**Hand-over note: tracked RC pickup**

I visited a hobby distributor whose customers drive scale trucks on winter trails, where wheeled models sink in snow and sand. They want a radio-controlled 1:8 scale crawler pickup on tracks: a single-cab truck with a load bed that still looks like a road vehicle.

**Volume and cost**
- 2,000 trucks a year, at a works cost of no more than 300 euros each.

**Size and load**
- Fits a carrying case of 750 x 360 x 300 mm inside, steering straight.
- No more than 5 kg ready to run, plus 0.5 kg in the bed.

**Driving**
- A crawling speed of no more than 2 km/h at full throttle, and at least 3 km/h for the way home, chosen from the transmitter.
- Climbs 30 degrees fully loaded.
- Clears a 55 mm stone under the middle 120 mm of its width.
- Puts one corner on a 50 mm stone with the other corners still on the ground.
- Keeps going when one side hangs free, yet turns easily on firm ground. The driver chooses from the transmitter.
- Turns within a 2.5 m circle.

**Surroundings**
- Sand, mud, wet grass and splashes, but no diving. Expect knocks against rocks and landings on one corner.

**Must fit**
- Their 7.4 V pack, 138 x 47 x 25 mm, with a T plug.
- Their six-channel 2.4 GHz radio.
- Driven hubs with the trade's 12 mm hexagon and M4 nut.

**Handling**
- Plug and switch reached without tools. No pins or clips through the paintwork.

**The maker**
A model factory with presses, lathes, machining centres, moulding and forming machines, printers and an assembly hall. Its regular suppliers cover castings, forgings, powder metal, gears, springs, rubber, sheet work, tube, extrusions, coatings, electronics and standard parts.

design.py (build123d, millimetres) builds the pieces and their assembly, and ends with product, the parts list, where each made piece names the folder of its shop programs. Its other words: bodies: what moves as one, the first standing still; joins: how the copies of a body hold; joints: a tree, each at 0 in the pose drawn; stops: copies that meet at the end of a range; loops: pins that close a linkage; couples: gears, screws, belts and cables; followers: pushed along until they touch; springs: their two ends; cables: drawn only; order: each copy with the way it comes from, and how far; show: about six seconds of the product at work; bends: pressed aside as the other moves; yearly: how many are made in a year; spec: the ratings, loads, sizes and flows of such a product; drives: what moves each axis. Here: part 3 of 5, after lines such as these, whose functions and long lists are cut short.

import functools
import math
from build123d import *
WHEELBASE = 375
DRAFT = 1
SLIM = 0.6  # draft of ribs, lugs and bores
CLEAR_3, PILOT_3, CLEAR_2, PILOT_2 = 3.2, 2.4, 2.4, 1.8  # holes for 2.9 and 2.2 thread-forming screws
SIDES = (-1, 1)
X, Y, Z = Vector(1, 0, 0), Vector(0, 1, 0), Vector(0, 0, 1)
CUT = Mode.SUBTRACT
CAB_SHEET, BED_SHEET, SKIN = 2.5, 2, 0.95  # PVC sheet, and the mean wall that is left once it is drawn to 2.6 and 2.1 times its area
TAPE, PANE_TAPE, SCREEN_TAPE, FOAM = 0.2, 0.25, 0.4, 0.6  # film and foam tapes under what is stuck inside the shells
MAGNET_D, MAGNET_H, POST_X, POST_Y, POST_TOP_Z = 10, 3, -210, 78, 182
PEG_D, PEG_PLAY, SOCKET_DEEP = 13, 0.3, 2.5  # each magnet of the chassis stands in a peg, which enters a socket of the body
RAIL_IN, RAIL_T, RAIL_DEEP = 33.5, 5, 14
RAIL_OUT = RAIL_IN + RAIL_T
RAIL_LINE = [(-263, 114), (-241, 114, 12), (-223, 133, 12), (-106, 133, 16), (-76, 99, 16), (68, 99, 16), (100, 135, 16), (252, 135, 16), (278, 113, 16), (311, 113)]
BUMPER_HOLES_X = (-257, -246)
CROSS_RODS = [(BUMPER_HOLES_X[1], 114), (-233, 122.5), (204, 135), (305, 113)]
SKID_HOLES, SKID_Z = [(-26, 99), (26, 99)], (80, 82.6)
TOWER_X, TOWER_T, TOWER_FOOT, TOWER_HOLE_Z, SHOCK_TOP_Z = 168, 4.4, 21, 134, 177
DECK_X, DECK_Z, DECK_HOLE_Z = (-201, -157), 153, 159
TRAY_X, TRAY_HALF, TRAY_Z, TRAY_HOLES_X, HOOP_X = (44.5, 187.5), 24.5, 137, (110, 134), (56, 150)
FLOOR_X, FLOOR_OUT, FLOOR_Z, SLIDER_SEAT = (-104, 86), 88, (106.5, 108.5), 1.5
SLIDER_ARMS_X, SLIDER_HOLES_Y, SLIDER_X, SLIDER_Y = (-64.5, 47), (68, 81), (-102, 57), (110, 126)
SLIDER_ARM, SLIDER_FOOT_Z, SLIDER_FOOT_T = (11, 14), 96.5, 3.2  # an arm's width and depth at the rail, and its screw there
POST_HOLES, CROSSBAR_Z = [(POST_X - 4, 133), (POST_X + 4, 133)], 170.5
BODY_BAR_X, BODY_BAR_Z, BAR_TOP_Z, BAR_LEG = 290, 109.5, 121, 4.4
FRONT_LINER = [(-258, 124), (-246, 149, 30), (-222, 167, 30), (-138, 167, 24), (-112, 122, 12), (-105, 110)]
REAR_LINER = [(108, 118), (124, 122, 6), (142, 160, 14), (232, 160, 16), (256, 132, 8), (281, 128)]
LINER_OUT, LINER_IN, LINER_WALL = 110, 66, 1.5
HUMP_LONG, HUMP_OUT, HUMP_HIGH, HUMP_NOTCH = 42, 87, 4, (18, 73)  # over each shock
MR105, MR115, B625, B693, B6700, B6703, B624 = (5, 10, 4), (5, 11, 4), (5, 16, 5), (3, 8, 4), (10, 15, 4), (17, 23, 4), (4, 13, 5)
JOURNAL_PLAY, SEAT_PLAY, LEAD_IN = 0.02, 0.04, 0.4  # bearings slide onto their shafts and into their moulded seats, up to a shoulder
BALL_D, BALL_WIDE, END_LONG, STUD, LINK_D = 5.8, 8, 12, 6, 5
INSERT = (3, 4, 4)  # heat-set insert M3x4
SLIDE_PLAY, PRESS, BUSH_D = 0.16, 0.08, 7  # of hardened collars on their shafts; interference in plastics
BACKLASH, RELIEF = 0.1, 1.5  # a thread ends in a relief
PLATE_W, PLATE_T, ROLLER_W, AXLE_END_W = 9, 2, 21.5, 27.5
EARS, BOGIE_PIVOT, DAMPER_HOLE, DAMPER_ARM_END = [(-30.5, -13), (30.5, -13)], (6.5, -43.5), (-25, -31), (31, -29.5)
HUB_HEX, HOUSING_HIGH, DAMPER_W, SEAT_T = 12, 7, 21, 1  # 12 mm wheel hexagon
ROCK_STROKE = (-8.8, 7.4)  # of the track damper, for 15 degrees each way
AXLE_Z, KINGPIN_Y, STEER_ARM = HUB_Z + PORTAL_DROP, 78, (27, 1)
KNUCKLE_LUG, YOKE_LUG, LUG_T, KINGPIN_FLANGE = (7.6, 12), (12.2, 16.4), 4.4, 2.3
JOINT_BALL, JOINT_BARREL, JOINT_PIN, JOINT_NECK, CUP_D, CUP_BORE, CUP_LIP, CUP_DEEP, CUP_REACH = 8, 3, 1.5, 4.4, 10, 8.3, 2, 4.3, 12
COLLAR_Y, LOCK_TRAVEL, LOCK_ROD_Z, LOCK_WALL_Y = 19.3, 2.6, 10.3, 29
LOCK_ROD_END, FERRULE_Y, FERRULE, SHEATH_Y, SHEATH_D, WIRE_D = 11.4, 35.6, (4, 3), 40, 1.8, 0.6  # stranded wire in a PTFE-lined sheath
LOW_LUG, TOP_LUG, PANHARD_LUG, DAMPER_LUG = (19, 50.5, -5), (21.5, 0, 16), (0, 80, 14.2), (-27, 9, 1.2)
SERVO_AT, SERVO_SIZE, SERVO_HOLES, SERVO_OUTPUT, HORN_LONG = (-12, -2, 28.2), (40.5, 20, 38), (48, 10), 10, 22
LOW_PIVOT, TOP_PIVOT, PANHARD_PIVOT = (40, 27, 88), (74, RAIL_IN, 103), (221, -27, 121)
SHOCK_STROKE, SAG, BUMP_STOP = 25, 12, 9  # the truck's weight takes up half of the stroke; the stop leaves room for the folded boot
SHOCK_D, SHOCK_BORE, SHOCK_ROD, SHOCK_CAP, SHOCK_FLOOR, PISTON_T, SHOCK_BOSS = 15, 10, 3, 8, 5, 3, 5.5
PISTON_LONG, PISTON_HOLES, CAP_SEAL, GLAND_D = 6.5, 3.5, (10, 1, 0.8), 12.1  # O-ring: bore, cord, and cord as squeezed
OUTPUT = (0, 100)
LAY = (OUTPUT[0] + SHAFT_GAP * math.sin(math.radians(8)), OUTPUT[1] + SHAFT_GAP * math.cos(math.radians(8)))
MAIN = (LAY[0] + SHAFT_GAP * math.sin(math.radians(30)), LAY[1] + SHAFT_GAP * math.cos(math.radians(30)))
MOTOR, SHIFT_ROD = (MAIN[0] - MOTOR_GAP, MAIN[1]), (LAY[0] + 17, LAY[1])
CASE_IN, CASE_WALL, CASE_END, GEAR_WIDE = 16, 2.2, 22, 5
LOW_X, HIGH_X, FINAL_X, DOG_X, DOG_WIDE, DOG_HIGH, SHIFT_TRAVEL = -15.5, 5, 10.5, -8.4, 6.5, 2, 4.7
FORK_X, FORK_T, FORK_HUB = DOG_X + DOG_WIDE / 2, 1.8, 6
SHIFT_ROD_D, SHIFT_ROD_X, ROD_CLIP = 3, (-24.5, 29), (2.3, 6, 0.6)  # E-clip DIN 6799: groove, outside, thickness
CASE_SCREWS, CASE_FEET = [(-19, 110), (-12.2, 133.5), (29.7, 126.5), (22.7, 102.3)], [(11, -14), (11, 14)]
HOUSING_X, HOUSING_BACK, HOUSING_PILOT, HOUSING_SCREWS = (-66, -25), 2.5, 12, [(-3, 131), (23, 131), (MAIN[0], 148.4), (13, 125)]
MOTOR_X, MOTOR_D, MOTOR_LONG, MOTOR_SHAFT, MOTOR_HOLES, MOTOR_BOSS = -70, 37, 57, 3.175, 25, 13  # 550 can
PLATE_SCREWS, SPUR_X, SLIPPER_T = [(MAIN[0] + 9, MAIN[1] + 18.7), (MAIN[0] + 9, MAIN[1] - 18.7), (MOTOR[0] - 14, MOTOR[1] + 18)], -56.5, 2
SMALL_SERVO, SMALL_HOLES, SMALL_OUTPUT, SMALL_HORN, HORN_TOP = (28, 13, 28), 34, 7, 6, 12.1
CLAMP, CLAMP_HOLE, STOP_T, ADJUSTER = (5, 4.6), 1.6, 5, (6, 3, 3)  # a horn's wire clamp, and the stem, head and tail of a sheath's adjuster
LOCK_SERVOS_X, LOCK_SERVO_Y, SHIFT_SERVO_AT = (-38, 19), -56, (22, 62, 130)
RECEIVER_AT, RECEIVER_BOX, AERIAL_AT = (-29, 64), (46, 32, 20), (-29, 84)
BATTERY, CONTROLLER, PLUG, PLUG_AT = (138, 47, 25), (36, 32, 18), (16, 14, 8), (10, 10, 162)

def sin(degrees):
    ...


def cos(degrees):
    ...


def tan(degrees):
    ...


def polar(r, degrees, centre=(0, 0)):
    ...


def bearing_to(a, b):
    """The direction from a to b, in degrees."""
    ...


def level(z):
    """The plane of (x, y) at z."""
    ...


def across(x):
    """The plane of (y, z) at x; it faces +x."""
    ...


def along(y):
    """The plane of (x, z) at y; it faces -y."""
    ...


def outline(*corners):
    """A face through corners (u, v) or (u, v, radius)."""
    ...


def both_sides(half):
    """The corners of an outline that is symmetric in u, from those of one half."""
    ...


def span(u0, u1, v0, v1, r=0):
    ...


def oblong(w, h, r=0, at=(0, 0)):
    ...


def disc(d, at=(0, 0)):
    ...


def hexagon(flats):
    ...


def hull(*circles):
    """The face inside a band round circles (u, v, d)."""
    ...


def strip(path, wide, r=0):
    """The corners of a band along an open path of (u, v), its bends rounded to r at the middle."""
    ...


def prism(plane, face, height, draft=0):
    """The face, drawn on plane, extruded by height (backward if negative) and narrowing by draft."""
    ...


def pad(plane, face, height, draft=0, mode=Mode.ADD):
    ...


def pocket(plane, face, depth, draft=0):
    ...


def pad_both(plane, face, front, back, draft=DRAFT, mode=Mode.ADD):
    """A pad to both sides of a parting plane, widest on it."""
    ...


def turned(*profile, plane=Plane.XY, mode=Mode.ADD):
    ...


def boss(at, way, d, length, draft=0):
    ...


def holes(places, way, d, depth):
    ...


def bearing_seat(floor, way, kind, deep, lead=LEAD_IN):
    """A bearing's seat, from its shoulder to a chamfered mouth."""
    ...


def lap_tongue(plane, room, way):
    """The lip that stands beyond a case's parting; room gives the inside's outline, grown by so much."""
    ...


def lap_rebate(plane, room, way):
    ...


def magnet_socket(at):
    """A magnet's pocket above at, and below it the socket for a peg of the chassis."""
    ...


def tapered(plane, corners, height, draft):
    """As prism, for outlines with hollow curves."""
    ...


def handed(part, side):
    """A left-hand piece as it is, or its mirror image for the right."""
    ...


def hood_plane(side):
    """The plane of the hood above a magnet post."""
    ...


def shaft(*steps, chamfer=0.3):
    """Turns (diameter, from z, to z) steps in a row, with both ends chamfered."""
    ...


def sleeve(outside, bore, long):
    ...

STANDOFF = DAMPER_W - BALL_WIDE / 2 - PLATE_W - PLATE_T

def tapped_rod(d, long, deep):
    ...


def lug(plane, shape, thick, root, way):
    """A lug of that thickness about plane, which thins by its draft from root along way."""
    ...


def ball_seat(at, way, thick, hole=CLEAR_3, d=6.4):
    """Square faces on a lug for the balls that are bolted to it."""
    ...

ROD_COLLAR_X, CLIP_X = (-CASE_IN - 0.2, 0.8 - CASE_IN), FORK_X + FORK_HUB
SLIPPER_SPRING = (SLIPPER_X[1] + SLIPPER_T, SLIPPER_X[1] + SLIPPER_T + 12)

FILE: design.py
def case_outline(wall=0.0):
    return hull((*OUTPUT, 30 + 2 * wall), (*SHIFT_ROD, 8 + 2 * wall), (*MAIN, 25.4 + 2 * wall), (*LAY, 30 + 2 * wall))


def case_half(sense, screw_hole):
    """The half of the gearbox on that side of x = 0."""
    way, outside = X * sense, CASE_IN + CASE_WALL
    pad(across(0), case_outline(CASE_WALL), sense * (outside + 0.3), DRAFT)
    for at in (OUTPUT, LAY, MAIN):
        boss((sense * outside, *at), way, 14.4, CASE_END - outside, 2)
    boss((sense * outside, *SHIFT_ROD), way, 7, -HOUSING_X[1] - outside, 2)
    for at in CASE_SCREWS:
        pad(across(0), hull((*at, 6.6), (*polar(3, bearing_to(at, LAY), at), 6.8)), 8 * sense, DRAFT)
    for x, y in CASE_FEET:
        pad(across(0), span(y - 2.2, y + 2.2, SKID_Z[1] + 0.02, 95, 0.4), sense * (x + 3), SLIM)
        boss((sense * x, y, SKID_Z[1]), Z, 3.4, 1)
    pocket(across(0), case_outline(), sense * (CASE_IN + 0.3), DRAFT)
    for at in (OUTPUT, LAY, MAIN):
        bearing_seat((sense * (CASE_IN + MR105[2]), *at), -way, MR105, MR105[2] - 0.3)
    holes([(0, *at) for at in (OUTPUT, LAY, MAIN)], way, 8, CASE_IN + MR105[2] + 0.4)
    holes([(0, *OUTPUT)], way, 8, CASE_END)
    r = SHIFT_ROD_D / 2 + 0.05
    turned((0, CASE_IN), (r + 0.6, CASE_IN), (r, CASE_IN + 0.6), (r, -HOUSING_X[1]), (0, -HOUSING_X[1]), plane=Plane((0, *SHIFT_ROD), z_dir=way), mode=CUT)
    holes([(0, *at) for at in CASE_SCREWS], way, screw_hole, 9)
    holes([(sense * x, y, SKID_Z[1] - 1) for x, y in CASE_FEET], Z, PILOT_2, 8.6)


def make_front_case():
    """The spur housing is centred on its pilot round the main shaft, and screwed to four bosses."""
    seat, r = -HOUSING_X[1], HOUSING_PILOT / 2
    with BuildPart() as case:
        case_half(-1, PILOT_3)
        lap_rebate(across(0), case_outline, -1)
        for at in HOUSING_SCREWS:
            boss((-CASE_IN - 1, *at), -X, 6, seat - CASE_IN - 1, DRAFT)
        holes([(-seat, *at) for at in HOUSING_SCREWS], X, PILOT_3, 8)
        pilot = [(r, seat), (r, seat + HOUSING_BACK - LEAD_IN), (r - LEAD_IN, seat + HOUSING_BACK), (0, seat + HOUSING_BACK)]
        turned((0, CASE_END - 1), (7, CASE_END - 1), (6.9, seat), *pilot, plane=Plane((0, *MAIN), z_dir=-X))
        turned((0, CASE_IN), (4, CASE_IN), (4, CASE_IN + MR105[2] + 0.4), (3.9, seat + HOUSING_BACK), (0, seat + HOUSING_BACK), plane=Plane((0, *MAIN), z_dir=-X), mode=CUT)
    return case.part


def make_rear_case():
    with BuildPart() as case:
        case_half(1, CLEAR_3)
        lap_tongue(across(0), case_outline, -1)
        for at, angles in ((MAIN, range(-15, 200, 35)), (LAY, range(130, 220, 40))):
            for angle in angles:
                rib = Plane((0, *at), X, Vector(0, -sin(angle), cos(angle)))
                add(lug(rib, outline((CASE_IN + 1, -6.2), (CASE_END - 0.4, -6.2), (CASE_IN + CASE_WALL, -13.5), (CASE_IN + 1, -13.5)), 1.4, (CASE_IN + 1, *at), X))
    return case.part


def housing_outline(wall=0.0):
    return hull((*MAIN, 35.6 + 2 * wall), (*MOTOR, 33 + 2 * wall))

def make_spur_housing():
    front, back = HOUSING_X
    with BuildPart() as housing:
        pad(across(front), housing_outline(2), back - front, DRAFT)
        for at in PLATE_SCREWS:
            boss((front, *at), X, 6.4, 10, DRAFT)
        pad(across(front), span(MOTOR[0] - 13, MOTOR[0] - 10, MOTOR[1] + 10, MOTOR[1] + 17), 9, DRAFT)
        pocket(across(front), housing_outline(), back - front - HOUSING_BACK, DRAFT)
        holes([(front, *at) for at in PLATE_SCREWS], X, PILOT_3, 8)
        holes([(back - 3, *at) for at in HOUSING_SCREWS], X, CLEAR_3, 4)
        bearing_seat((back - HOUSING_BACK, *MAIN), X, (0, HOUSING_PILOT + SLIDE_PLAY), HOUSING_BACK)
    return housing.part


MOTOR_PLATE_EDGE = [(MAIN[0] + 19.5, MAIN[1] + 22.2, 12), (MOTOR[0] - 19, MOTOR[1] + 22, 5), (MOTOR[0] - 19, MOTOR[1] - 19, 16), (MAIN[0] + 19.5, MAIN[1] - 23.5, 12)]
MOTOR_SCREWS = [(MOTOR[0], MOTOR[1] + s * MOTOR_HOLES / 2) for s in SIDES]
MOTOR_PLATE_SEATS = [(MOTOR, MOTOR_BOSS), (MAIN, B693[1] + JOURNAL_PLAY)]  # reamed in one jig
MOTOR_PLATE_HOLES = [(at, CLEAR_3) for at in (*MOTOR_SCREWS, *PLATE_SCREWS)]


def make_motor_plate():
    with BuildPart() as plate:
        pad(Plane.XY, outline(*MOTOR_PLATE_EDGE), HOUSING_X[0] - MOTOR_X)
        for at, d in (*MOTOR_PLATE_SEATS, *MOTOR_PLATE_HOLES):
            holes([(*at, 0)], Z, d, 5)
    return plate.part


# ================================================================ Suspension
FRONT, REAR = -1, 1
ENDS = (FRONT, REAR)
UPPER_LINKS = {FRONT: SIDES, REAR: (-1,)}  # four links in front; three and a Panhard rod behind


def axle_place(end):
    return Pos(end * WHEELBASE / 2, 0, AXLE_Z) * Rot(0, 0, 90 + 90 * end)


def on_axle(end, x, y, z):
    """A point given from the middle of that axle, with +x toward the gearbox and y as on the truck."""
    return Vector(end * (WHEELBASE / 2 - x), y, AXLE_Z + z)


BALL_OFF = LUG_T / 2 + BALL_WIDE / 2
BALL_UP = 2 + BALL_WIDE / 2
SHOCK_TOP_Y = RAIL_OUT + TOWER_T + SHOCK_BOSS + BALL_WIDE / 2
HORN_BALL = (SERVO_AT[0] - 17.5 - BALL_WIDE / 2, SERVO_AT[1] - SERVO_OUTPUT, SERVO_AT[2] - HORN_LONG)


def lower_link_ends(end, s):
    return Vector(end * LOW_PIVOT[0], s * (LOW_PIVOT[1] - BALL_WIDE / 2), LOW_PIVOT[2]), on_axle(end, LOW_LUG[0], s * (LOW_LUG[1] - BALL_OFF), LOW_LUG[2])


def upper_link_ends(end, s):
    return Vector(end * TOP_PIVOT[0], s * (TOP_PIVOT[1] - BALL_WIDE / 2), TOP_PIVOT[2]), on_axle(end, TOP_LUG[0], s * BALL_OFF, TOP_LUG[2])


def shock_ends(end, s):
    return on_axle(end, LOW_LUG[0], s * (LOW_LUG[1] + BALL_OFF), LOW_LUG[2]), Vector(end * TOWER_X, s * SHOCK_TOP_Y, SHOCK_TOP_Z)


def arm_ball(end, s, above):
    return on_axle(end, -STEER_ARM[0], s * (KINGPIN_Y + STEER_ARM[1]), above * BALL_UP)


TIE_ROD_ENDS = arm_ball(FRONT, -1, -1), arm_ball(FRONT, 1, -1)
DRAG_LINK_ENDS = on_axle(FRONT, *HORN_BALL), arm_ball(FRONT, -1, 1)
STEERING_DAMPER_ENDS = arm_ball(FRONT, 1, 1), on_axle(FRONT, DAMPER_LUG[0], DAMPER_LUG[1], DAMPER_LUG[2] + BALL_UP)
PANHARD_ENDS = Vector(PANHARD_PIVOT) - Z * (BALL_WIDE / 2), on_axle(REAR, -BALL_UP, *PANHARD_LUG[1:])


def between(ends):
    return (ends[1] - ends[0]).length


def link(ends):
    """A rod that lies between two rod ends, tapped for their steel studs."""
    return tapped_rod(LINK_D, between(ends) - 2 * END_LONG, STUD + 2)


def make_lower_link():
    return link(lower_link_ends(FRONT, 1))


def make_upper_link():
    return link(upper_link_ends(FRONT, 1))


def make_tie_rod():
    return link(TIE_ROD_ENDS)


def make_drag_link():
    return link(DRAG_LINK_ENDS)


def make_panhard_rod():
    return link(PANHARD_ENDS)


# A shock's pieces stand on z, from the centre of its lower ball
SHOCK_BOTTOM, SHOCK_TOP = END_LONG + BUMP_STOP + SHOCK_STROKE - SAG, between(shock_ends(FRONT, 1)) - END_LONG
SHOCK_THREAD = (SHOCK_TOP - SHOCK_CAP, SHOCK_TOP - SHOCK_CAP + 5)  # M14 x 0.75
PISTON_Z, SHOCK_ROOF = SHOCK_BOTTOM + SHOCK_FLOOR + SAG, SHOCK_TOP - 1.5
SHOCK_RIM, GLAND_Z = SHOCK_ROOF, SHOCK_ROOF - CAP_SEAL[2]  # the cap seats on the rim, and squeezes its O-ring in the counterbore


def make_shock_body():
    with BuildPart() as body:
        shaft((SHOCK_D, SHOCK_BOTTOM, SHOCK_THREAD[0]), (13.1, SHOCK_THREAD[0], SHOCK_THREAD[0] + RELIEF), (14, SHOCK_THREAD[0] + RELIEF, SHOCK_RIM), chamfer=0.45)
        holes([(0, 0, PISTON_Z - SAG)], Z, SHOCK_BORE, 60)
        holes([(0, 0, GLAND_Z)], Z, GLAND_D, 2)
        holes([(0, 0, SHOCK_BOTTOM + 1.2)], Z, 5.6, 10)
        holes([(0, 0, SHOCK_BOTTOM)], Z, SHOCK_ROD + 0.1, 10)
    return body.part


def make_shock_cap():
    with BuildPart() as cap:
        shaft((SHOCK_D + 1, SHOCK_THREAD[0], SHOCK_TOP), (2.3, SHOCK_TOP, SHOCK_TOP + RELIEF), (3, SHOCK_TOP + RELIEF, SHOCK_TOP + STUD), chamfer=0.35)
        holes([(0, 0, SHOCK_THREAD[0])], Z, 14, SHOCK_ROOF - SHOCK_THREAD[0])
        holes([(0, 0, SHOCK_THREAD[1])], Z, 14.1, SHOCK_ROOF - SHOCK_THREAD[1])
    return cap.part


def make_shock_rod():
    with BuildPart() as rod:
        shaft((SHOCK_ROD, END_LONG - STUD, PISTON_Z + PISTON_LONG), chamfer=0.35)
    return rod.part


def make_piston():
    with BuildPart() as piston:
        shaft((SHOCK_BORE - 0.1, 0, PISTON_T), (5.4, PISTON_T, PISTON_LONG))
        holes([(0, 0, 0)], Z, SHOCK_ROD, PISTON_LONG)
        holes([(s * PISTON_HOLES, 0, 0) for s in SIDES], Z, 1.2, PISTON_T)
    return piston.part


def make_rod_guide():
    return sleeve(5.6 + PRESS, SHOCK_ROD + 0.1, SHOCK_FLOOR - 1.2 - 1.7)


def make_bump_stop():
    return sleeve(4.9, SHOCK_ROD - 0.05, BUMP_STOP)


def boot_line(out):
    """The corners of the bellows' bore, or of a line so much further out."""
    folds = [(3.9 + 2 * (k % 2), END_LONG + 0.5 + k * (SHOCK_BOTTOM - END_LONG - 0.5) / 9) for k in range(10)]
    return [(2.5 + 1.2 * out, END_LONG - 3), (2.5 + 1.2 * out, END_LONG - 0.5), *((r + out, z) for r, z in folds)]


def make_shock_boot():
    """Bellows from the rod end's shank up to the body. They fold to 8.5 mm, and are moulded long enough to follow the body at full droop"""
    with BuildPart() as boot:
        turned(*boot_line(1.15), *boot_line(0)[::-1])
    return boot.part


def coil(outside, wire, long):
    with BuildPart() as spring:
        turned((outside / 2 - wire, 0), (outside / 2, 0), (outside / 2, long), (outside / 2 - wire, long))
    return spring.part


TRACK_DAMPER_LONG = math.dist(DAMPER_ARM_END, DAMPER_HOLE)
SHOCK_SPRING = (9.6, 0.7, SHOCK_ROOF - PISTON_Z - PISTON_T, 44, 9)
DAMPER_SPRING = (10.4, 0.7, TRACK_DAMPER_LONG - 2 * END_LONG - SEAT_T - 12, 28, 6)
LOCK_SPRING = (4, 0.3, LOCK_WALL_Y - COLLAR_Y - 4.4, 13, 7)  # 1.7 N when open, which is 0.01 N m at the servo, and twice that through the sheath
SHIFT_SPRING = (4.6, 0.35, CASE_IN + 0.3 - CLIP_X - ROD_CLIP[2], 23, 10)
SAVER_SPRING = (4.6, 0.35, FORK_X - FORK_T / 2 - ROD_COLLAR_X[1], 15, 7)  # it lets the servo finish its stroke while the dogs stand tip to tip
SLIPPER_COIL = (9, 1.2, SLIPPER_SPRING[1] - SLIPPER_SPRING[0], 15, 4)  # 32 N on fibre pads: the clutch slips at 0.18 N m, which is 1.7 N m on one half shaft


def make_shock_spring():
    return coil(*SHOCK_SPRING[:3])


def make_damper_spring():
    return coil(*DAMPER_SPRING[:3])


def make_spring_seat():
    return sleeve(11, 3.1, SEAT_T)


def make_lock_spring():
    return coil(*LOCK_SPRING[:3])


def make_shift_spring():
    return coil(*SHIFT_SPRING[:3])


def make_saver_spring():
    return coil(*SAVER_SPRING[:3])


def make_slipper_spring():
    return coil(*SLIPPER_COIL[:3])


# ================================================================ Frame
TOWER_HOLES = [(end * TOWER_X + s * TOWER_FOOT, TOWER_HOLE_Z) for end in ENDS for s in SIDES]
LINER_HOLES = {FRONT: [CROSS_RODS[1], (-128, 133)], REAR: [(TRAY_HOLES_X[1], 135), (236, 135)]}
PANHARD_HOLES = [(PANHARD_PIVOT[0] + 5 * s, 135) for s in SIDES]
SLIDER_FEET = [(x, SLIDER_FOOT_Z) for x in SLIDER_ARMS_X]
RAIL_CLEAR = [*CROSS_RODS, *SKID_HOLES, *((end * TOP_PIVOT[0], TOP_PIVOT[2]) for end in ENDS), *((x, 135) for x in TRAY_HOLES_X), *PANHARD_HOLES]
RAIL_TAPPED = [(BUMPER_HOLES_X[0], RAIL_LINE[0][1]), *TOWER_HOLES, *SLIDER_FEET, *POST_HOLES, (BODY_BAR_X, BODY_BAR_Z), LINER_HOLES[FRONT][1], LINER_HOLES[REAR][1]]


def rail_edge():
    return [(x, z, r or 5) for x, z, r in strip(RAIL_LINE, RAIL_DEEP)]


def make_rail():
    with BuildPart() as rail:
        pad(Plane.XY, outline(*rail_edge()), RAIL_T)
        holes([(*at, 0) for at in RAIL_CLEAR], Z, CLEAR_3, RAIL_T)
        holes([(*at, 0) for at in RAIL_TAPPED], Z, 3, RAIL_T)
    return rail.part


def make_cross_rod():
    return tapped_rod(5.5, 2 * RAIL_IN, 8)


def make_skid_plate():
    bottom, top = SKID_Z
    with BuildPart() as skid:
        pad(level(top), oblong(66, 2 * RAIL_IN, 2), bottom - top, 30)
        for s in SIDES:
            wall = outline((-33, top), (33, top), (46, top + 0.6), (45, 93, 3), (32, 105, 3), (-32, 105, 3), (-45, 93, 3), (-46, top + 0.6))
            add(prism(along(s * 31 + 5), wall, 10) & prism(level(top), span(-60, 60, *sorted((s * (RAIL_IN - 4.2), s * RAIL_IN))), 30, SLIM))
            for x, z in SKID_HOLES:
                pad(level(top), span(x - 3, x + 3, *sorted((s * (RAIL_IN - 9), s * (RAIL_IN - 1))), 1), z + 3.2 - top, DRAFT)
                pocket(level(bottom), oblong(3, 5.2, 0.8, (x, s * (RAIL_IN - 5))), 14.5, DRAFT)
                boss((x, s * RAIL_IN, z), Y * -s, 6, 3)
                holes([(x, s * RAIL_IN, z)], Y * -s, PILOT_3, 9.5)
            for end in ENDS:
                at = (end * LOW_PIVOT[0], s * RAIL_IN, LOW_PIVOT[2])
                boss(at, Y * -s, 6.2, RAIL_IN - LOW_PIVOT[1])
                pad(level(top + 0.5), span(at[0] - 3.15, at[0] + 3.15, *sorted((s * (LOW_PIVOT[1] - 0.03), s * (RAIL_IN - 3)))), LOW_PIVOT[2] - top - 0.5, SLIM)
                pocket(level(top), oblong(3.6, 3.6, 0.8, (at[0], s * (RAIL_IN - 3.2))), 2.2, 2)
                holes([at], Y * -s, CLEAR_3, 8)
        holes([(end * x, y, bottom) for x, y in CASE_FEET for end in ENDS], Z, CLEAR_2, 3)
        holes([(end * (CASE_END + 3.7), OUTPUT[0], bottom) for end in ENDS], Z, 6, 3)  # for the key of the drive cups' set screws
    return skid.part


def make_shock_tower():
    """It lies on the rail with z = 0; x and y are along and up the truck."""
    with BuildPart() as tower:
        pad(Plane.XY, outline(*both_sides([(TOWER_FOOT + 5, TOWER_HOLE_Z - 6, 3), (TOWER_FOOT + 4.5, TOWER_HOLE_Z + 6, 6), (7, SHOCK_TOP_Z + 5.5, 5)])), TOWER_T, 2)
        pocket(level(TOWER_T), outline(*both_sides([(15, TOWER_HOLE_Z - 3, 2), (16.5, TOWER_HOLE_Z + 8, 2), (9.5, DECK_HOLE_Z - 4.5, 2)])), -2.2, 5)
        boss((0, SHOCK_TOP_Z, TOWER_T), Z, 6.4, SHOCK_BOSS, 10)
        holes([(0, SHOCK_TOP_Z, 0), *((s * TOWER_FOOT, TOWER_HOLE_Z, 0) for s in SIDES), *((s * 10.5, DECK_HOLE_Z, 0) for s in SIDES)], Z, CLEAR_3, TOWER_T + SHOCK_BOSS)
    return tower.part


def make_tower_brace():
    """It spans the towers along y, with the shock screws on its axis."""
    with BuildPart() as brace:
        pad_both(Plane.XY, outline(*both_sides([(7, -RAIL_OUT + 0.1, 1), (4, -18, 30), (4, 18, 30), (7, RAIL_OUT - 0.1, 1)])), 2.2, 1.2, 4)
        pocket(level(2.2), outline(*both_sides([(3.4, -26, 1), (2, -14, 20), (2, 14, 20), (3.4, 26, 1)])), -0.8, 10)
        for s in SIDES:
            boss((0, s * RAIL_OUT, 0), Y * -s, 7, 11)
            holes([(0, s * RAIL_OUT, 0)], Y * -s, PILOT_3, 10.5)
    return brace.part


def make_controller_deck():
    x0, x1 = DECK_X
    with BuildPart() as deck:
        pad(level(DECK_Z), span(x0, x1 + 4, -RAIL_OUT, RAIL_OUT, 3), 2.2, DRAFT)
        for s in SIDES:
            for x in (-TOWER_X - 10.5, -TOWER_X + 10.5):
                pad(level(DECK_Z), span(x - 3, x + 3, *sorted((s * (RAIL_OUT - 9), s * (RAIL_OUT - 0.02))), 1), DECK_HOLE_Z + 3.2 - DECK_Z, DRAFT)
                boss((x, s * RAIL_OUT, DECK_HOLE_Z), Y * -s, 5.6, 2)
                holes([(x, s * RAIL_OUT, DECK_HOLE_Z)], Y * -s, PILOT_3, 10)
    return deck.part


def make_body_post():
    """The left post stands on the rail's outer face, y = 0, and carries a magnet under the hood."""
    out, top = POST_Y - RAIL_OUT, POST_TOP_Z
    z = POST_HOLES[0][1]
    half = (POST_HOLES[1][0] - POST_HOLES[0][0]) / 2
    with BuildPart() as post:
        pad_both(across(0), outline((0, z - 5), (-3.6, z - 5), (-3.6, top - 7.6, 1), (-out - 6, top - 7.6), (-out - 6, top - 3), (0, top - 3, 4)), 8, 8, SLIM)
        boss((0, RAIL_T, CROSSBAR_Z), -Y, 6.4, RAIL_T + 3.6)
        holes([(0, RAIL_T + 1, CROSSBAR_Z)], -Y, CLEAR_3, 10)
        boss((0, -out, top - 6), Z, PEG_D, 6)
        holes([(0, -out, top - MAGNET_H)], Z, MAGNET_D + 0.2, 4)
        holes([(0, -out, top - 9)], Z, PILOT_2, 9)
        for s in SIDES:
            boss((s * half, 0, z), -Y, 6, 3.6)
            holes([(s * half, 1, z)], -Y, CLEAR_3, 5)
    return post.part


def make_magnet_pad():
    """A wedge under the hood that holds the body's magnet level, over a socket for the post."""
    under = hood_plane(1).offset(-SKIN - FOAM)
    with BuildPart() as wedge:
        turned((0, -SOCKET_DEEP), (8.5, -SOCKET_DEEP), (8.4, 1.5), (6.5, 3), (6.35, 12), (0, 12))
        add(prism(Plane(under.origin - Vector(POST_X, POST_Y, POST_TOP_Z), under.x_dir, under.z_dir), disc(30), 12), mode=CUT)
        magnet_socket((0, 0, 0))
    return wedge.part


def make_foam_tape():
    with BuildPart() as tape:
        pad(Plane.XY, disc(12), FOAM)
    return tape.part


def make_body_bar():
    """It bridges the rails' ends, with a magnet in a peg under each socket of the tail mount."""
    web, end, arm = RAIL_OUT + BAR_LEG, POST_Y + 12, BAR_TOP_Z - MAGNET_H
    half = [(RAIL_OUT, 120.3, 0), (RAIL_OUT, BODY_BAR_Z - 3.5), (web, BODY_BAR_Z - 3.5), (web, arm - 3.6), (end, arm - 3.6), (end, arm), (web, arm), (web, 123.3)]
    with BuildPart() as bar:
        add([tapered(across(0), both_sides(half), 7 * s, SLIM) for s in SIDES])
        for s in SIDES:
            boss((0, s * POST_Y, arm - 1), Z, PEG_D, MAGNET_H + 1)
            holes([(0, s * POST_Y, arm)], Z, MAGNET_D, 4)
            ball_seat((0, s * (RAIL_OUT + BAR_LEG / 2), BODY_BAR_Z), Y, BAR_LEG)
    return bar.part


def make_panhard_bracket():
    x, y, z = PANHARD_PIVOT
    with BuildPart() as bracket:
        pad(along(-RAIL_IN), outline((x - 9, 140, 2), (x + 9, 140, 2), (x + 9, 130, 2), (x + 4, z, 1), (x - 4, z, 1), (x - 9, 130, 2)), -4.4, DRAFT)
        pad(along(-RAIL_IN), span(x - 3.6, x + 3.6, z, z + 8.4, 1), -(y + RAIL_IN + 3.6), SLIM)
        for u, v in PANHARD_HOLES:
            boss((u, -RAIL_IN, v), Y, 6.4, 8, DRAFT)
        holes([(u, -RAIL_IN, v) for u, v in PANHARD_HOLES], Y, PILOT_3, 9)
        holes([(x, y, z - 1)], Z, PILOT_3, 10)
    return bracket.part


LOCK_SERVO_Z = FLOOR_Z[1] + SMALL_SERVO[1] / 2 + 0.2
HORN_OUT = HORN_TOP + CLAMP_HOLE
LOCKED, SHIFTED = (round(2 * math.degrees(math.asin(travel / 2 / SMALL_HORN)), 1) for travel in (LOCK_TRAVEL, SHIFT_TRAVEL))  # a horn swings evenly about the square
LOCK_HORNS = {end: Vector(x + end * (SMALL_OUTPUT - LOCK_TRAVEL / 2), LOCK_SERVO_Y + HORN_OUT, LOCK_SERVO_Z + SMALL_HORN * cos(LOCKED / 2)) for end, x in zip(ENDS, LOCK_SERVOS_X)}
LOCK_STOPS = {end: horn + X * (18.5 * end) for end, horn in LOCK_HORNS.items()}
SHIFT_HORN = Vector(SHIFT_SERVO_AT) + Vector(SHIFT_TRAVEL / 2, SMALL_HORN * cos(SHIFTED / 2) - SMALL_OUTPUT, HORN_OUT)
SHIFT_STOPS = SHIFT_HORN + X * 13, Vector(TRAY_X[0] + 3.5, *SHIFT_ROD)


def sheath_stop(at, root):
    """A post from the height root, for the adjuster that a pull wire's sheath ends in."""
    extra = 2 * abs(at.Z - root) * tan(SLIM)
    pad(level(root), oblong(STOP_T - 0.4 + extra, 6 + extra, 1, (at.X, at.Y)), at.Z - root + math.copysign(3, at.Z - root), SLIM)
    holes([at - X * STOP_T], X, PILOT_3, 2 * STOP_T)


def make_battery_tray():
    x0, x1 = TRAY_X
    wall, top = 2, TRAY_Z + 9
    with BuildPart() as tray:
        pad(level(top), span(x0, x1, -TRAY_HALF - wall, TRAY_HALF + wall, 4), TRAY_Z - 2 - top, DRAFT)
        for s in SIDES:
            for x in TRAY_HOLES_X:
                pad(level(top), span(x - 3.2, x + 3.2, *sorted((s * (TRAY_HALF - 1.5), s * RAIL_IN)), 1), 131.5 - top, SLIM)
                boss((x, s * RAIL_IN, 135), Y * -s, 5.6, 2)
                holes([(x, s * RAIL_IN, 135)], Y * -s, PILOT_3, 8.6)
                pocket(level(top), oblong(3, 4.4, 1, (x, s * (TRAY_HALF + 4.6))), -7, DRAFT)
            for x in HOOP_X:
                boss((x, s * (TRAY_HALF + 4.4), top), -Z, 8, 8, DRAFT)
                holes([(x, s * (TRAY_HALF + 4.4), top)], -Z, INSERT[1], 9)
        sheath_stop(SHIFT_STOPS[1], TRAY_Z - 1)
        pocket(level(top), span(x0 + wall, x1 - wall, -TRAY_HALF, TRAY_HALF, 2), TRAY_Z - top, DRAFT)
    return tray.part


def make_battery_strap():
    """A hoop that holds the pack down; its feet lie on z = 0."""
    high, y = BATTERY[2] - 9, TRAY_HALF + 4.4
    with BuildPart() as strap:
        pad(Plane.XY, oblong(16, 2 * y + 8, 3), 2.2, 2)
        pad(Plane.XY, oblong(15.6, 2 * TRAY_HALF + 3.2, 1), high + 2, DRAFT)
        pocket(Plane.XY, oblong(20, 2 * TRAY_HALF - 0.6), high, DRAFT)
        holes([(0, s * y, 0) for s in SIDES], Z, CLEAR_3, 3)
    return strap.part


def floor_plate():
    """What both floors have, drawn for the left. A floor lies on the arms of its rock slider."""
    (x0, x1), (bottom, top) = FLOOR_X, FLOOR_Z
    pad(level(top), outline((x0, -RAIL_OUT - 0.3, 2), (x1, -RAIL_OUT - 0.3, 2), (x1, -FLOOR_OUT, 3), (-84, -FLOOR_OUT, 6), (-92, -106, 4), (x0, -106, 2)), bottom - top, 2)
    seats = [(x, -y) for x in SLIDER_ARMS_X for y in SLIDER_HOLES_Y]
    for at in seats:
        boss((*at, top), Z, 6.4, SLIDER_SEAT, 3)
    holes([(*at, bottom) for at in seats], Z, CLEAR_3, 5)


def make_left_floor():
    with BuildPart() as floor:
        floor_plate()
        for at in LOCK_STOPS.values():
            sheath_stop(at, FLOOR_Z[1])
        for x in (x + s * SMALL_HOLES / 2 for x in LOCK_SERVOS_X for s in SIDES):
            pad(level(FLOOR_Z[1]), span(x - 2.4, x + 2.4, LOCK_SERVO_Y - 4.5, LOCK_SERVO_Y, 0.6), 10, SLIM)
            boss((x, LOCK_SERVO_Y, LOCK_SERVO_Z), -Y, 4.2, 1)
            holes([(x, LOCK_SERVO_Y + 1, LOCK_SERVO_Z)], -Y, PILOT_2, 6)
    return floor.part


LID_SCREWS = [(RECEIVER_AT[0] + s * (RECEIVER_BOX[0] / 2 + 1.4), RECEIVER_AT[1]) for s in SIDES]


def make_right_floor():
    """It carries the receiver's box, the aerial's socket and the shift servo's posts."""
    (long, wide, high), top = RECEIVER_BOX, FLOOR_Z[1]
    with BuildPart() as floor:
        floor_plate()
        mirror(about=Plane.XZ, mode=Mode.REPLACE)
        pad(level(top), oblong(long, wide, 4, RECEIVER_AT), high, DRAFT)
        for at in LID_SCREWS:
            boss((*at, top), Z, 5.4, high, SLIM)
        boss((*AERIAL_AT, top), Z, 6.4, 9, DRAFT)
        sheath_stop(SHIFT_STOPS[0], top)
        pocket(level(top + high), oblong(long - 4.2, wide - 4.2, 2, RECEIVER_AT), -high, DRAFT)
        pocket(level(top + high), oblong(14, 8, 0, (RECEIVER_AT[0], RECEIVER_AT[1] - wide / 2)), -4, 3)
        pocket(level(top + high), oblong(2.4, 8, 0, (RECEIVER_AT[0], RECEIVER_AT[1] + wide / 2)), -2.4, 3)
        holes([(*at, top + high) for at in LID_SCREWS], -Z, PILOT_2, 7)
        holes([(*AERIAL_AT, top + 1)], Z, 3 - PRESS, 9)
        for s in SIDES:
            at = (SHIFT_SERVO_AT[0], SHIFT_SERVO_AT[1] + s * SMALL_HOLES / 2)
            boss((*at, top), Z, 5.2, SHIFT_SERVO_AT[2] - top, SLIM)
            holes([(*at, SHIFT_SERVO_AT[2])], -Z, PILOT_2, 7)
    return floor.part


def make_receiver_lid():
    long, wide, _ = RECEIVER_BOX
    with BuildPart() as lid:
        pad(Plane.XY, oblong(long - 0.6, wide - 0.6, 6), 6, 35)
        pad(Plane.XY, hull(*((s * (long / 2 + 1.4), 0, 5.6) for s in SIDES)), 1.8, 2)
        pocket(Plane.XY, oblong(long - 5.4, wide - 5.4, 4), 4.2, 35)
        holes([(s * (long / 2 + 1.4), 0, 0) for s in SIDES], Z, CLEAR_2, 2)
    return lid.part


def make_rock_slider(side):
    """A step on two channel arms, which deepen toward the rail and are screwed to it."""
    (x0, x1), (y0, y1), top, (wide, deep) = SLIDER_X, SLIDER_Y, FLOOR_Z[0], SLIDER_ARM
    edge = [(x0, -y0, 1.5), (x1, -y0, 2.5), (x1, -y1, 5), (x0 + 14, -y1, 8)]
    side_view = prism(across(x0), outline((-RAIL_OUT, top), (-y0 - 2, top), (-y0 - 2, top - 6), (-RAIL_OUT - 6, top - deep), (-RAIL_OUT, top - deep)), x1 - x0)
    foot, (near, far) = RAIL_OUT + SLIDER_FOOT_T, SLIDER_HOLES_Y
    with BuildPart() as slider:
        pad(level(top), outline(*edge), -6, 3)
        for x in SLIDER_ARMS_X:
            add(prism(level(top), span(x - wide / 2, x + wide / 2, -y0 - 2, -RAIL_OUT), -deep, SLIM) & side_view)
            pad(level(top), outline((x - 9.5, -y0 - 1), (x + 9.5, -y0 - 1), (x + 4, 7 - y0), (x - 4, 7 - y0)), -2.2, 2)
            pocket(level(top - deep), span(x - 3.4, x + 3.4, -y0, 0.1 - foot, 0.6), deep - 5.95, SLIM)
            for a, b in ((foot + 0.05, near - 3.2), (near + 3.2, far - 3.2), (far + 3.2, y0 - 0.2)):
                pocket(level(top - 6), span(x - 3.25, x + 3.25, -b, -a, 0.6), 3.8, SLIM)
            ball_seat((x, -RAIL_OUT - SLIDER_FOOT_T / 2, SLIDER_FOOT_Z), Y, SLIDER_FOOT_T, d=6)
            holes([(x, -y, top - 6) for y in SLIDER_HOLES_Y], Z, PILOT_3, 6)
        pocket(level(top - 6), outline((x0 + 7, -y0 - 2.4, 1), (x1 - 2.4, -y0 - 2.4, 1), (x1 - 2.4, 2.4 - y1, 3), (x0 + 15, 2.4 - y1, 5)), 3.8, 3)
        for y in (y0 + 7.5, y0 + 10.5, y0 + 13.5):
            pocket(level(top), span(x0 + 18, x1 - 5, -y - 0.6, 0.6 - y, 0.4), -0.4, 10)
    return handed(slider.part, side)


def liner_hump(path, end, w):
    """The hump beside a shock, w inside its face; it reaches down through the arch, and in past its edge."""
    top, sunk = max(p[1] for p in path) + LINER_WALL / 2 + HUMP_HIGH - w, 5
    long, out = HUMP_LONG + 2 * (sunk - 0.4 * w), HUMP_OUT + sunk - 0.4 * w
    return prism(level(top - HUMP_HIGH - sunk), span(end * TOWER_X - long / 2, end * TOWER_X + long / 2, -out, 15 - LINER_IN), HUMP_HIGH + sunk, 45)


def liner_underside(path, end):
    """All that lies under the left inner arch's skin."""
    under = strip(path, LINER_WALL)[:len(path)]
    corners = [(under[0][0] - 40, under[0][1]), *under, (under[-1][0] + 40, under[-1][1]), (under[-1][0] + 40, 0), (under[0][0] - 40, 0)]
    return prism(along(200), outline(*corners), 400).fuse(liner_hump(path, end, LINER_WALL))


def liner(path, end, opening, side):
    """An inner wheel arch, cut away round the shock tower, with two legs down to the rail."""
    x0, x1 = path[0][0], path[-1][0]
    plan_view = [(x0 + 1, -RAIL_OUT - 0.3), (opening[0], -RAIL_OUT - 0.3), (opening[0] + 4, -LINER_IN, 9), (opening[1] - 4, -LINER_IN, 9), (opening[1], -RAIL_OUT - 0.3),
                 (x1 - 0.5, -RAIL_OUT - 0.3), (x1 - 0.5, -LINER_OUT, 3), (x0 + 1, -LINER_OUT, 3)]
    with BuildPart() as arch:
        pad(along(0), outline(*strip(path, LINER_WALL)), 120)
        add(liner_hump(path, end, 0))
        add(liner_underside(path, end), mode=CUT)
        add(tapered(level(100), plan_view, 80, SLIM), mode=Mode.INTERSECT)
        pocket(level(180), oblong(HUMP_NOTCH[0], 30, 3, (end * TOWER_X, 15 - HUMP_NOTCH[1])), -30, SLIM)
        for x, z in LINER_HOLES[end]:
            leg = prism(level(175), span(x - 6, x + 6, -RAIL_OUT - 3.6, -RAIL_OUT + 0.3), z - 4.5 - 175, SLIM)
            add(leg & prism(along(0), outline(*path, (x1, 0), (x0, 0)), 60))
            boss((x, -RAIL_OUT, z), -Y, 6, 3.2)
            holes([(x, 1 - RAIL_OUT, z)], -Y, CLEAR_3, 5)
    return handed(arch.part, side)


def make_front_liner(side):
    return liner(FRONT_LINER, FRONT, (-218.4, -134.5), side)


def make_rear_liner(side):
    return liner(REAR_LINER, REAR, (140.5, 229.5), side)


# ================================================================ Bought parts
def button_screw(d, long):
    """ISO 7380."""
    with BuildPart() as screw:
        turned((0, -long), (d / 2 - 0.35, -long), (d / 2, 0.35 - long), (d / 2, 0), (0.95 * d, 0), (0.95 * d, 0.25), (0.72 * d, 0.38 * d), (0.4 * d, 0.55 * d), (0, 0.55 * d))
        pocket(level(0.55 * d), hexagon(2 * d / 3), -1)
    return screw.part


def cap_screw(d, long):
    """ISO 4762."""
    with BuildPart() as screw:
        turned((0, -long), (d / 2 - 0.25, -long), (d / 2, 0.25 - long), (d / 2, 0), (0.95 * d, 0), (0.95 * d, d - 0.2), (0.95 * d - 0.2, d), (0, d))
        pocket(level(d), hexagon(0.75 * d), -0.55 * d)
    return screw.part


def sunk_screw(d, long):
    """A countersunk screw; its origin is on top of the head."""
    with BuildPart() as screw:
        turned((0, -long), (d / 2, -long), (d / 2, -0.45 * d), (0.95 * d, 0), (0, 0))
        pocket(Plane.XY, hexagon(0.65 * d), -0.4 * d)
    return screw.part


def tapping_screw(d, long):
    """A pan-head screw that forms its own thread."""
    with BuildPart() as screw:
        turned((0, -long), (0.2, -long), (d / 2, 0.8 * d - long), (d / 2, 0), (0.95 * d, 0), (0.95 * d, 0.48 * d), (0.64 * d, 0.83 * d), (0, 0.83 * d))
        for size in ((d, 0.22 * d), (0.22 * d, d)):
            pocket(level(0.83 * d), oblong(*size), -0.4 * d)
    return screw.part


def set_screw(d, long):
    """ISO 4026."""
    with BuildPart() as screw:
        turned((0, -long), (d / 2 - 0.35, -long), (d / 2, 0.35 - long), (d / 2, 0), (0, 0))
        pocket(Plane.XY, hexagon(d / 2), -0.4 * long)
    return screw.part


def locknut(d):
    """ISO 10511."""
    flats, body, high = {3: (5.5, 2.4, 4), 4: (7, 3.2, 5)}[d]
    with BuildPart() as nut:
        pad(Plane.XY, hexagon(flats), body)
        turned((0, body), (0.47 * flats, body), (0.47 * flats, high - 0.6), (0.4 * flats, high), (0, high))
        holes([(0, 0, 0)], Z, d, high)
    return nut.part


WASHER = (4.3, 9, 0.8)  # ISO 7089 M4


def heat_set_insert():
    with BuildPart() as part:
        pad(Plane.XY, disc(INSERT[1]), -INSERT[2])
        holes([(0, 0, 0)], -Z, INSERT[0], INSERT[2])
    return part.part


def washer():
    with BuildPart() as part:
        pad(Plane.XY, disc(WASHER[1]), WASHER[2])
        holes([(0, 0, 0)], Z, WASHER[0], WASHER[2])
    return part.part


def dowel(d, long):
    with BuildPart() as part:
        shaft((d, 0, long), chamfer=0.15)
    return part.part


def inner_ring(bore, outside, wide):
    with BuildPart() as ring:
        turned((bore / 2, 0), (bore / 2 + 0.16 * (outside - bore), 0), (bore / 2 + 0.16 * (outside - bore), wide), (bore / 2, wide))
    return ring.part


def outer_ring(bore, outside, wide):
    """The outer ring with its shields."""
    r, R = bore / 2 + 0.16 * (outside - bore) + 0.05, outside / 2
    lip = R - 0.11 * (outside - bore)
    with BuildPart() as ring:
        turned((r, 0.3), (lip, 0.3), (lip, 0), (R, 0), (R, wide), (lip, wide), (lip, wide - 0.3), (r, wide - 0.3))
    return ring.part


def make_pivot_ball():
    """A hollow ball with a neck to each side, along z."""
    with BuildPart() as ball:
        Sphere(BALL_D / 2)
        Cylinder(1.95, BALL_WIDE)
        Cylinder(1.53, BALL_WIDE, mode=CUT)
    return ball.part

def make_rod_end():
    """The eye lies round the origin, facing along x; the shank points to +z."""
    with BuildPart() as end:
        boss((-1.2, 0, 0), X, 8.5, 2.4)
        turned((0, 3.4), (1.2, 3.4), (2.4, 6), (2.7, END_LONG - 3), (2.7, END_LONG), (0, END_LONG))
        Sphere(BALL_D / 2 + 0.03, mode=CUT)
        holes([(0, 0, END_LONG)], -Z, 3, STUD + 0.8)
    return end.part


def damper_sizes(long, inward, outward):
    """From the centre of the body's ball: where the body ends, and where its piston stands."""
    mouth = long - END_LONG - inward
    return mouth, mouth - 1.2 - outward


def damper_body(long, inward, outward, d, collar):
    mouth, _ = damper_sizes(long, inward, outward)
    with BuildPart() as body:
        shaft((3, END_LONG - STUD, END_LONG), (d + 2.6, END_LONG, END_LONG + collar), (d, END_LONG + collar, mouth))
        holes([(0, 0, END_LONG + 0.5)], Z, 6, mouth - END_LONG - 1.7)
        holes([(0, 0, mouth - 2)], Z, 3.05, 3)
    return body.part


def damper_rod(long, inward, outward):
    _, piston = damper_sizes(long, inward, outward)
    end = long - END_LONG
    with BuildPart() as rod:
        shaft((5.9, piston - 1, piston), (3, piston, end + STUD), chamfer=0.2)
    return rod.part


TRACK_DAMPER, STEERING_DAMPER = (TRACK_DAMPER_LONG, SEAT_T - ROCK_STROKE[0], ROCK_STROKE[1]), (between(STEERING_DAMPER_ENDS), 14.2, 14.2)


def make_motor():
    """Its face is z = 0."""
    with BuildPart() as motor:
        shaft((MOTOR_D, -MOTOR_LONG, 0), chamfer=1)
        boss((0, 0, 0), Z, MOTOR_BOSS - SEAT_PLAY, 3.5)
        boss((0, 0, -MOTOR_LONG), -Z, 11, 3.5)
        for s in SIDES:
            pad(level(-MOTOR_LONG), oblong(0.8, 4.8, 0, (s * 14, 0)), -6)
            pocket(across(s * MOTOR_D / 2), oblong(6, 12, 2.5, (0, -14)), -s * 1.5)
            holes([(0, s * MOTOR_HOLES / 2, 0)], -Z, 3, 4.5)
        holes([(0, 0, -50)], Z, MOTOR_SHAFT + 0.04, 60)
    return motor.part


def make_motor_shaft():
    with BuildPart() as part:
        shaft((MOTOR_SHAFT, -49.9, 18.5))
        pocket(level(7), span(1.3, 3, -2, 2), 12)
    return part.part


def servo_case(size, below, lug_long, holes_at, hole, output):
    """z is the output's direction, and the lugs' underside is z = 0."""
    long, wide, high = size
    with BuildPart() as case:
        pad(level(-below), oblong(long, wide, 1.5), high)
        pad(Plane.XY, oblong(lug_long, wide - 1, 1.5), 2.5 if long > 30 else 1.6)
        boss((output, 0, high - below), Z, 0.65 * wide, 1.2)
        holes([(output, 0, high - below - 5)], Z, 0.3 * wide + 0.06, 8)
        holes([(*at, 0) for at in holes_at], Z, hole, 3)
    return case.part


def servo_horn(top, d, long, hole, thick):
    """The output shaft with its horn, which points to +y; top: the case's face."""
    with BuildPart() as horn:
        boss((0, 0, top - 4.9), Z, d, 8.5)
        pad(level(top + 3.5), hull((0, 0, d + 4), (0, long, hole + 4)), thick)
        holes([(0, long, top)], Z, hole, 9)
    return horn.part


STEERING_LUGS = [(s * SERVO_HOLES[0] / 2, t * SERVO_HOLES[1] / 2) for s in SIDES for t in SIDES]
SMALL_LUGS = [(s * SMALL_HOLES / 2, 0) for s in SIDES]


def make_steering_servo():
    return servo_case(SERVO_SIZE, 27, 54, STEERING_LUGS, 3.4, SERVO_OUTPUT)


def make_steering_horn():
    return servo_horn(SERVO_SIZE[2] - 27, 6, HORN_LONG, 3, 3)


def make_small_servo():
    return servo_case(SMALL_SERVO, 21, 39, SMALL_LUGS, CLEAR_2, SMALL_OUTPUT)


def make_small_horn():
    return servo_horn(SMALL_SERVO[2] - 21, 3.9, SMALL_HORN, 2, 1.6)


def make_wire_clamp():
    """A linkage stopper with its grub screw; it swivels in the horn, and the wire runs along x."""
    d, high = CLAMP
    with BuildPart() as clamp:
        shaft((2, -1.6, 0), (d, 0, high - 1), (3, high - 1, high), chamfer=0.2)
        holes([(-d, 0, CLAMP_HOLE)], X, 1.2, 2 * d)
        pocket(level(high), hexagon(1.5), -1)
    return clamp.part


def make_cable_adjuster():
    """Its hollow M3 stem points to -z, and the sheath is crimped into its tail."""
    stem, head, tail = ADJUSTER
    with BuildPart() as adjuster:
        shaft((3, -stem, 0), (5, 0, head), (3, head, head + tail))
        holes([(0, 0, -stem)], Z, 1, stem + 1)
        holes([(0, 0, 1)], Z, SHEATH_D + 0.1, head + tail)
    return adjuster.part


def make_sheath_ferrule():
    """It is crimped onto the sheath, which enters from +z."""
    with BuildPart() as ferrule:
        shaft((FERRULE[0], 0, FERRULE[1]), chamfer=0.1)
        holes([(0, 0, 0)], Z, 1, 1)
        holes([(0, 0, 0.6)], Z, SHEATH_D + 0.1, FERRULE[1])
    return ferrule.part


def standoff():
    with BuildPart() as part:
        pad(Plane.XY, hexagon(5.5), STANDOFF)
        holes([(0, 0, 0)], Z, 3, STANDOFF)
    return part.part


def e_clip():
    """DIN 6799; it opens toward +x."""
    groove, outside, thick = ROD_CLIP
    with BuildPart() as clip:
        pad(Plane.XY, disc(outside), thick)
        holes([(0, 0, 0)], Z, groove, thick)
        pocket(Plane.XY, span(0, outside, -0.42 * groove, 0.42 * groove), thick)
    return clip.part


def block(size, r=2):
    with BuildPart() as part:
        pad(Plane.XY, oblong(*size[:2], r), size[2])
    return part.part


def make_controller():
    long, wide, high = CONTROLLER
    with BuildPart() as controller:
        pad(Plane.XY, oblong(long, wide, 2), high - 7)
        for k in range(-4, 5):
            pad(level(high - 7), oblong(22, 1.2, 0, (5, 3.2 * k)), 7)
    return controller.part


def make_aerial():
    with BuildPart() as aerial:
        shaft((3, 0, 68), (4.6, 68, 80), chamfer=0.5)
    return aerial.part


def make_cap_seal():
    with BuildPart() as ring:
        Torus((CAP_SEAL[0] + CAP_SEAL[1]) / 2, CAP_SEAL[1] / 2)
    return ring.part


def make_o_ring():
    with BuildPart() as ring:
        Torus(2.2, 0.75)
    return ring.part


def make_magnet():
    with BuildPart() as magnet:
        pad(Plane.XY, disc(MAGNET_D), MAGNET_H)
    return magnet.part


def make_ring_magnet():
    with BuildPart() as magnet:
        turned((CLEAR_2 / 2, 0), (MAGNET_D / 2, 0), (MAGNET_D / 2, MAGNET_H), (2.3, MAGNET_H), (CLEAR_2 / 2, MAGNET_H - 1.1))
    return magnet.part


# ================================================================ Build sheet
# Each copy is named, placed, given to its body and put into the order of assembly in one line.
# Threads in metal that have no locknut get thread locker, gears and universal joints grease, and the shocks oil.
# The gear cases and the receiver's box are closed on a bead of neutral silicone
PLACES, BODIES, STEPS, ORDER = {}, {"frame": []}, [[]], []
JOINS, JOINTS, LOOPS, COUPLES, FOLLOWERS, STOPS, SPRINGS, BENDS, DRIVES = [], [], [], [], [], [], [], [], []
END_NAME, SIDE_NAME = {FRONT: "front", REAR: "rear"}, {-1: "left", 1: "right"}


def listed(v):
    return [round(c, 4) + 0.0 for c in Vector(v)]


def frame(origin, z=Z, x=None):
    return (Plane(Vector(origin), z_dir=Vector(z)) if x is None else Plane(Vector(origin), Vector(x), Vector(z))).location


def point(place, *at):
    return (place * Pos(*at)).position if at else place.position


def heading(place, way=Z):
    return point(place, *way) - place.position


def copy(piece, body, place):
    PLACES.setdefault(piece, []).append(place)
    name = f"{piece}-{len(PLACES[piece])}"
    BODIES.setdefault(body, []).append(name)
    return name


def put(names, way, travel=40):
    STEPS[-1].append({"put": names, **({"from": listed(way), "travel": travel} if STEPS[-1] else {})})


def fit(piece, body, place, way=1, travel=40, to=None, by="press"):
    """way: where it comes from, as a direction or as 1 or -1 for its own z; to: the copy that it is joined to."""
    name = copy(piece, body, place)
    put([name], heading(place) * way if way in (1, -1) else way, travel)
    if to:
        JOINS.append([name, to, by])
    return name


def fit_all(piece, body, places, travel=30):
    """Copies that all come from their own +z."""
    names = [copy(piece, body, place) for place in places]
    put(names, heading(places[0]), travel)
    return names


def screws(piece, body, places, way):
    """Screws whose heads lie at places and face that way."""
    return fit_all(piece, body, [frame(at, way) for at in places], float(piece.rpartition("x")[2]) + 1)


def begin():
    STEPS.append([])


def group(name):
    """Closes the sub-assembly that begin opened."""
    ORDER.append({"group": name, "steps": STEPS.pop()})
    return ["@" + name]


def joint(name, on, at, axis, kind="hinge", **more):
    JOINTS.append({"name": name, "type": kind, "on": on, "moves": name, "at": listed(at), "axis": listed(axis), **more})


def loop(a, b, at, axis, **more):
    LOOPS.append({"between": [a, b], "at": listed(at), "axis": listed(axis), **more})


def couple(follows, drive, ratio, *copies, **more):
    COUPLES.append({"follows": follows, "drive": drive, **({"ratio": ratio} if ratio else {}), **({"between": list(copies)} if copies else {}), **more})


def bearing(kind, inner_body, outer_body, place, way=1, travel=25, on=None, seat=None):
    """Both rings in one step; on, seat: the copies that they are pressed onto or into."""
    rings = [copy(f"{kind} inner ring", inner_body, place), copy(f"{kind} outer ring", outer_body, place)]
    put(rings, heading(place) * way if way in (1, -1) else way, travel)
    JOINS.extend([ring, other, "press"] for ring, other in zip(rings, (on, seat)) if other)
    return rings


def spring(piece, long, place, bodies, way=1, travel=40):
    name = fit(piece, bodies[0], place, way, travel)
    if bodies[0] != bodies[1]:
        SPRINGS.append({"copy": name, "from": [bodies[0], listed(place.position)], "to": [bodies[1], listed(point(place, 0, 0, long))]})
    return name


def rod_end(body, ball_body, at, toward, bolt):
    """A rod end with its ball, screwed onto the stud that lies toward that point."""
    way = (toward - at).normalized()
    names = [copy("Rod end", body, frame(at, way, bolt - way * bolt.dot(way))), copy("Pivot ball", ball_body, frame(at, bolt))]
    put(names, -way, STUD + 2)
    return names[0]


def studded_rod(piece, body, a, b):
    way = (b - a).normalized()
    fit(piece, body, frame(a + way * END_LONG, way))
    for at, out in ((a, -way), (b, way)):
        fit(f"Set screw M3x{2 * STUD}", body, frame(at - out * (END_LONG - STUD), out), 1, STUD + 2)


def ball_link(piece, name, ends, bodies, bolts, carries=False):
    """A link between two balls. carries: the second body hangs on it; otherwise it closes a loop."""
    a, b = ends
    begin()
    studded_rod(piece, name, a, b)
    rod_end(name, bodies[0], a, b, bolts[0])
    rod_end(name, bodies[1], b, a, bolts[1])
    joint(name, bodies[0], a, (b - a).normalized(), "ball")
    if carries:
        joint(bodies[1], name, b, X, "ball")
    else:
        loop(name, bodies[1], b, bolts[1], type="ball")
    return group(name)


def bolt(body, head, way, long, grip):
    """An M3 screw and its locknut."""
    screws(f"Screw M3x{long}", body, [head], way)
    fit("Locknut M3", body, frame(head - way * grip, -way), 1, 6)


def damper_stud(body, head, way):
    """A screw through a plate, locked by a standoff; a track damper's ball slides onto its end."""
    screws("Screw M3x20", body, [head], -way)
    fit(f"Standoff M3x{STANDOFF:g}", body, frame(head + way * PLATE_T, way), 1, 20)


def damper(kind, name, ends, bodies, bolt_axis, stroke=None):
    a, b = ends
    place, way = frame(a, b - a), (b - a).normalized()
    begin()
    parts = [copy(f"{kind} body", name, place), copy(f"{kind} rod", name + " rod", place)]
    put(parts, way)
    if stroke:
        seat_at = place * Pos(0, 0, between(ends) - END_LONG - SEAT_T)
        spring("Damper spring", DAMPER_SPRING[2], seat_at * Pos(0, 0, -DAMPER_SPRING[2]), (name, name + " rod"))
        seat = fit("Spring seat", name + " rod", seat_at, 1, 10)
        STOPS.extend({"joint": name + " rod", "at": at, "between": [parts[0], other]} for at, other in zip(stroke, (seat, parts[1])))
    rod_end(name, bodies[0], a, b, bolt_axis)
    rod_end(name + " rod", bodies[1], b, a, bolt_axis)
    joint(name, bodies[0], a, way, "ball")
    joint(name + " rod", name, a + way * (between(ends) / 2), way, "slide", **({"range": list(stroke)} if stroke else {}))
    loop(name + " rod", bodies[1], b, bolt_axis, type="ball")
    return group(name)


def universal(name, cup_body, cup, place, barrel_way):
    """The pin of a universal joint; its barrel is a body of its own."""
    fit("Pin 1.5x10", cup_body, place * frame((0, -CUP_D / 2, 0), Y), 1, 12, cup)
    joint(name, cup_body, place.position, heading(place, Y))


def barrel(name, ball_place):
    fit("Joint barrel", name, ball_place * frame((0, 0, 0), X, -Z), 1, 8)


def close_universal(barrel_body, shaft_body, ball_place):
    for s in SIDES:
        loop(barrel_body, shaft_body, point(ball_place, s * 2, 0, 0), heading(ball_place, X))


def on_shaft(x, at, angle=0, way=1):
    """The place of a gear or shaft of the gearbox."""
    return frame((x, *at), X * way, (0, cos(angle), sin(angle)))


def meshing(angle, count, at, mate_count, mate_at):
    """The angle at which a mate's tooth stands, so that it meshes with a gear that has a tooth at angle."""
    line = bearing_to(at, mate_at)
    return line + 180 + (180 - (angle - line) * count) / mate_count
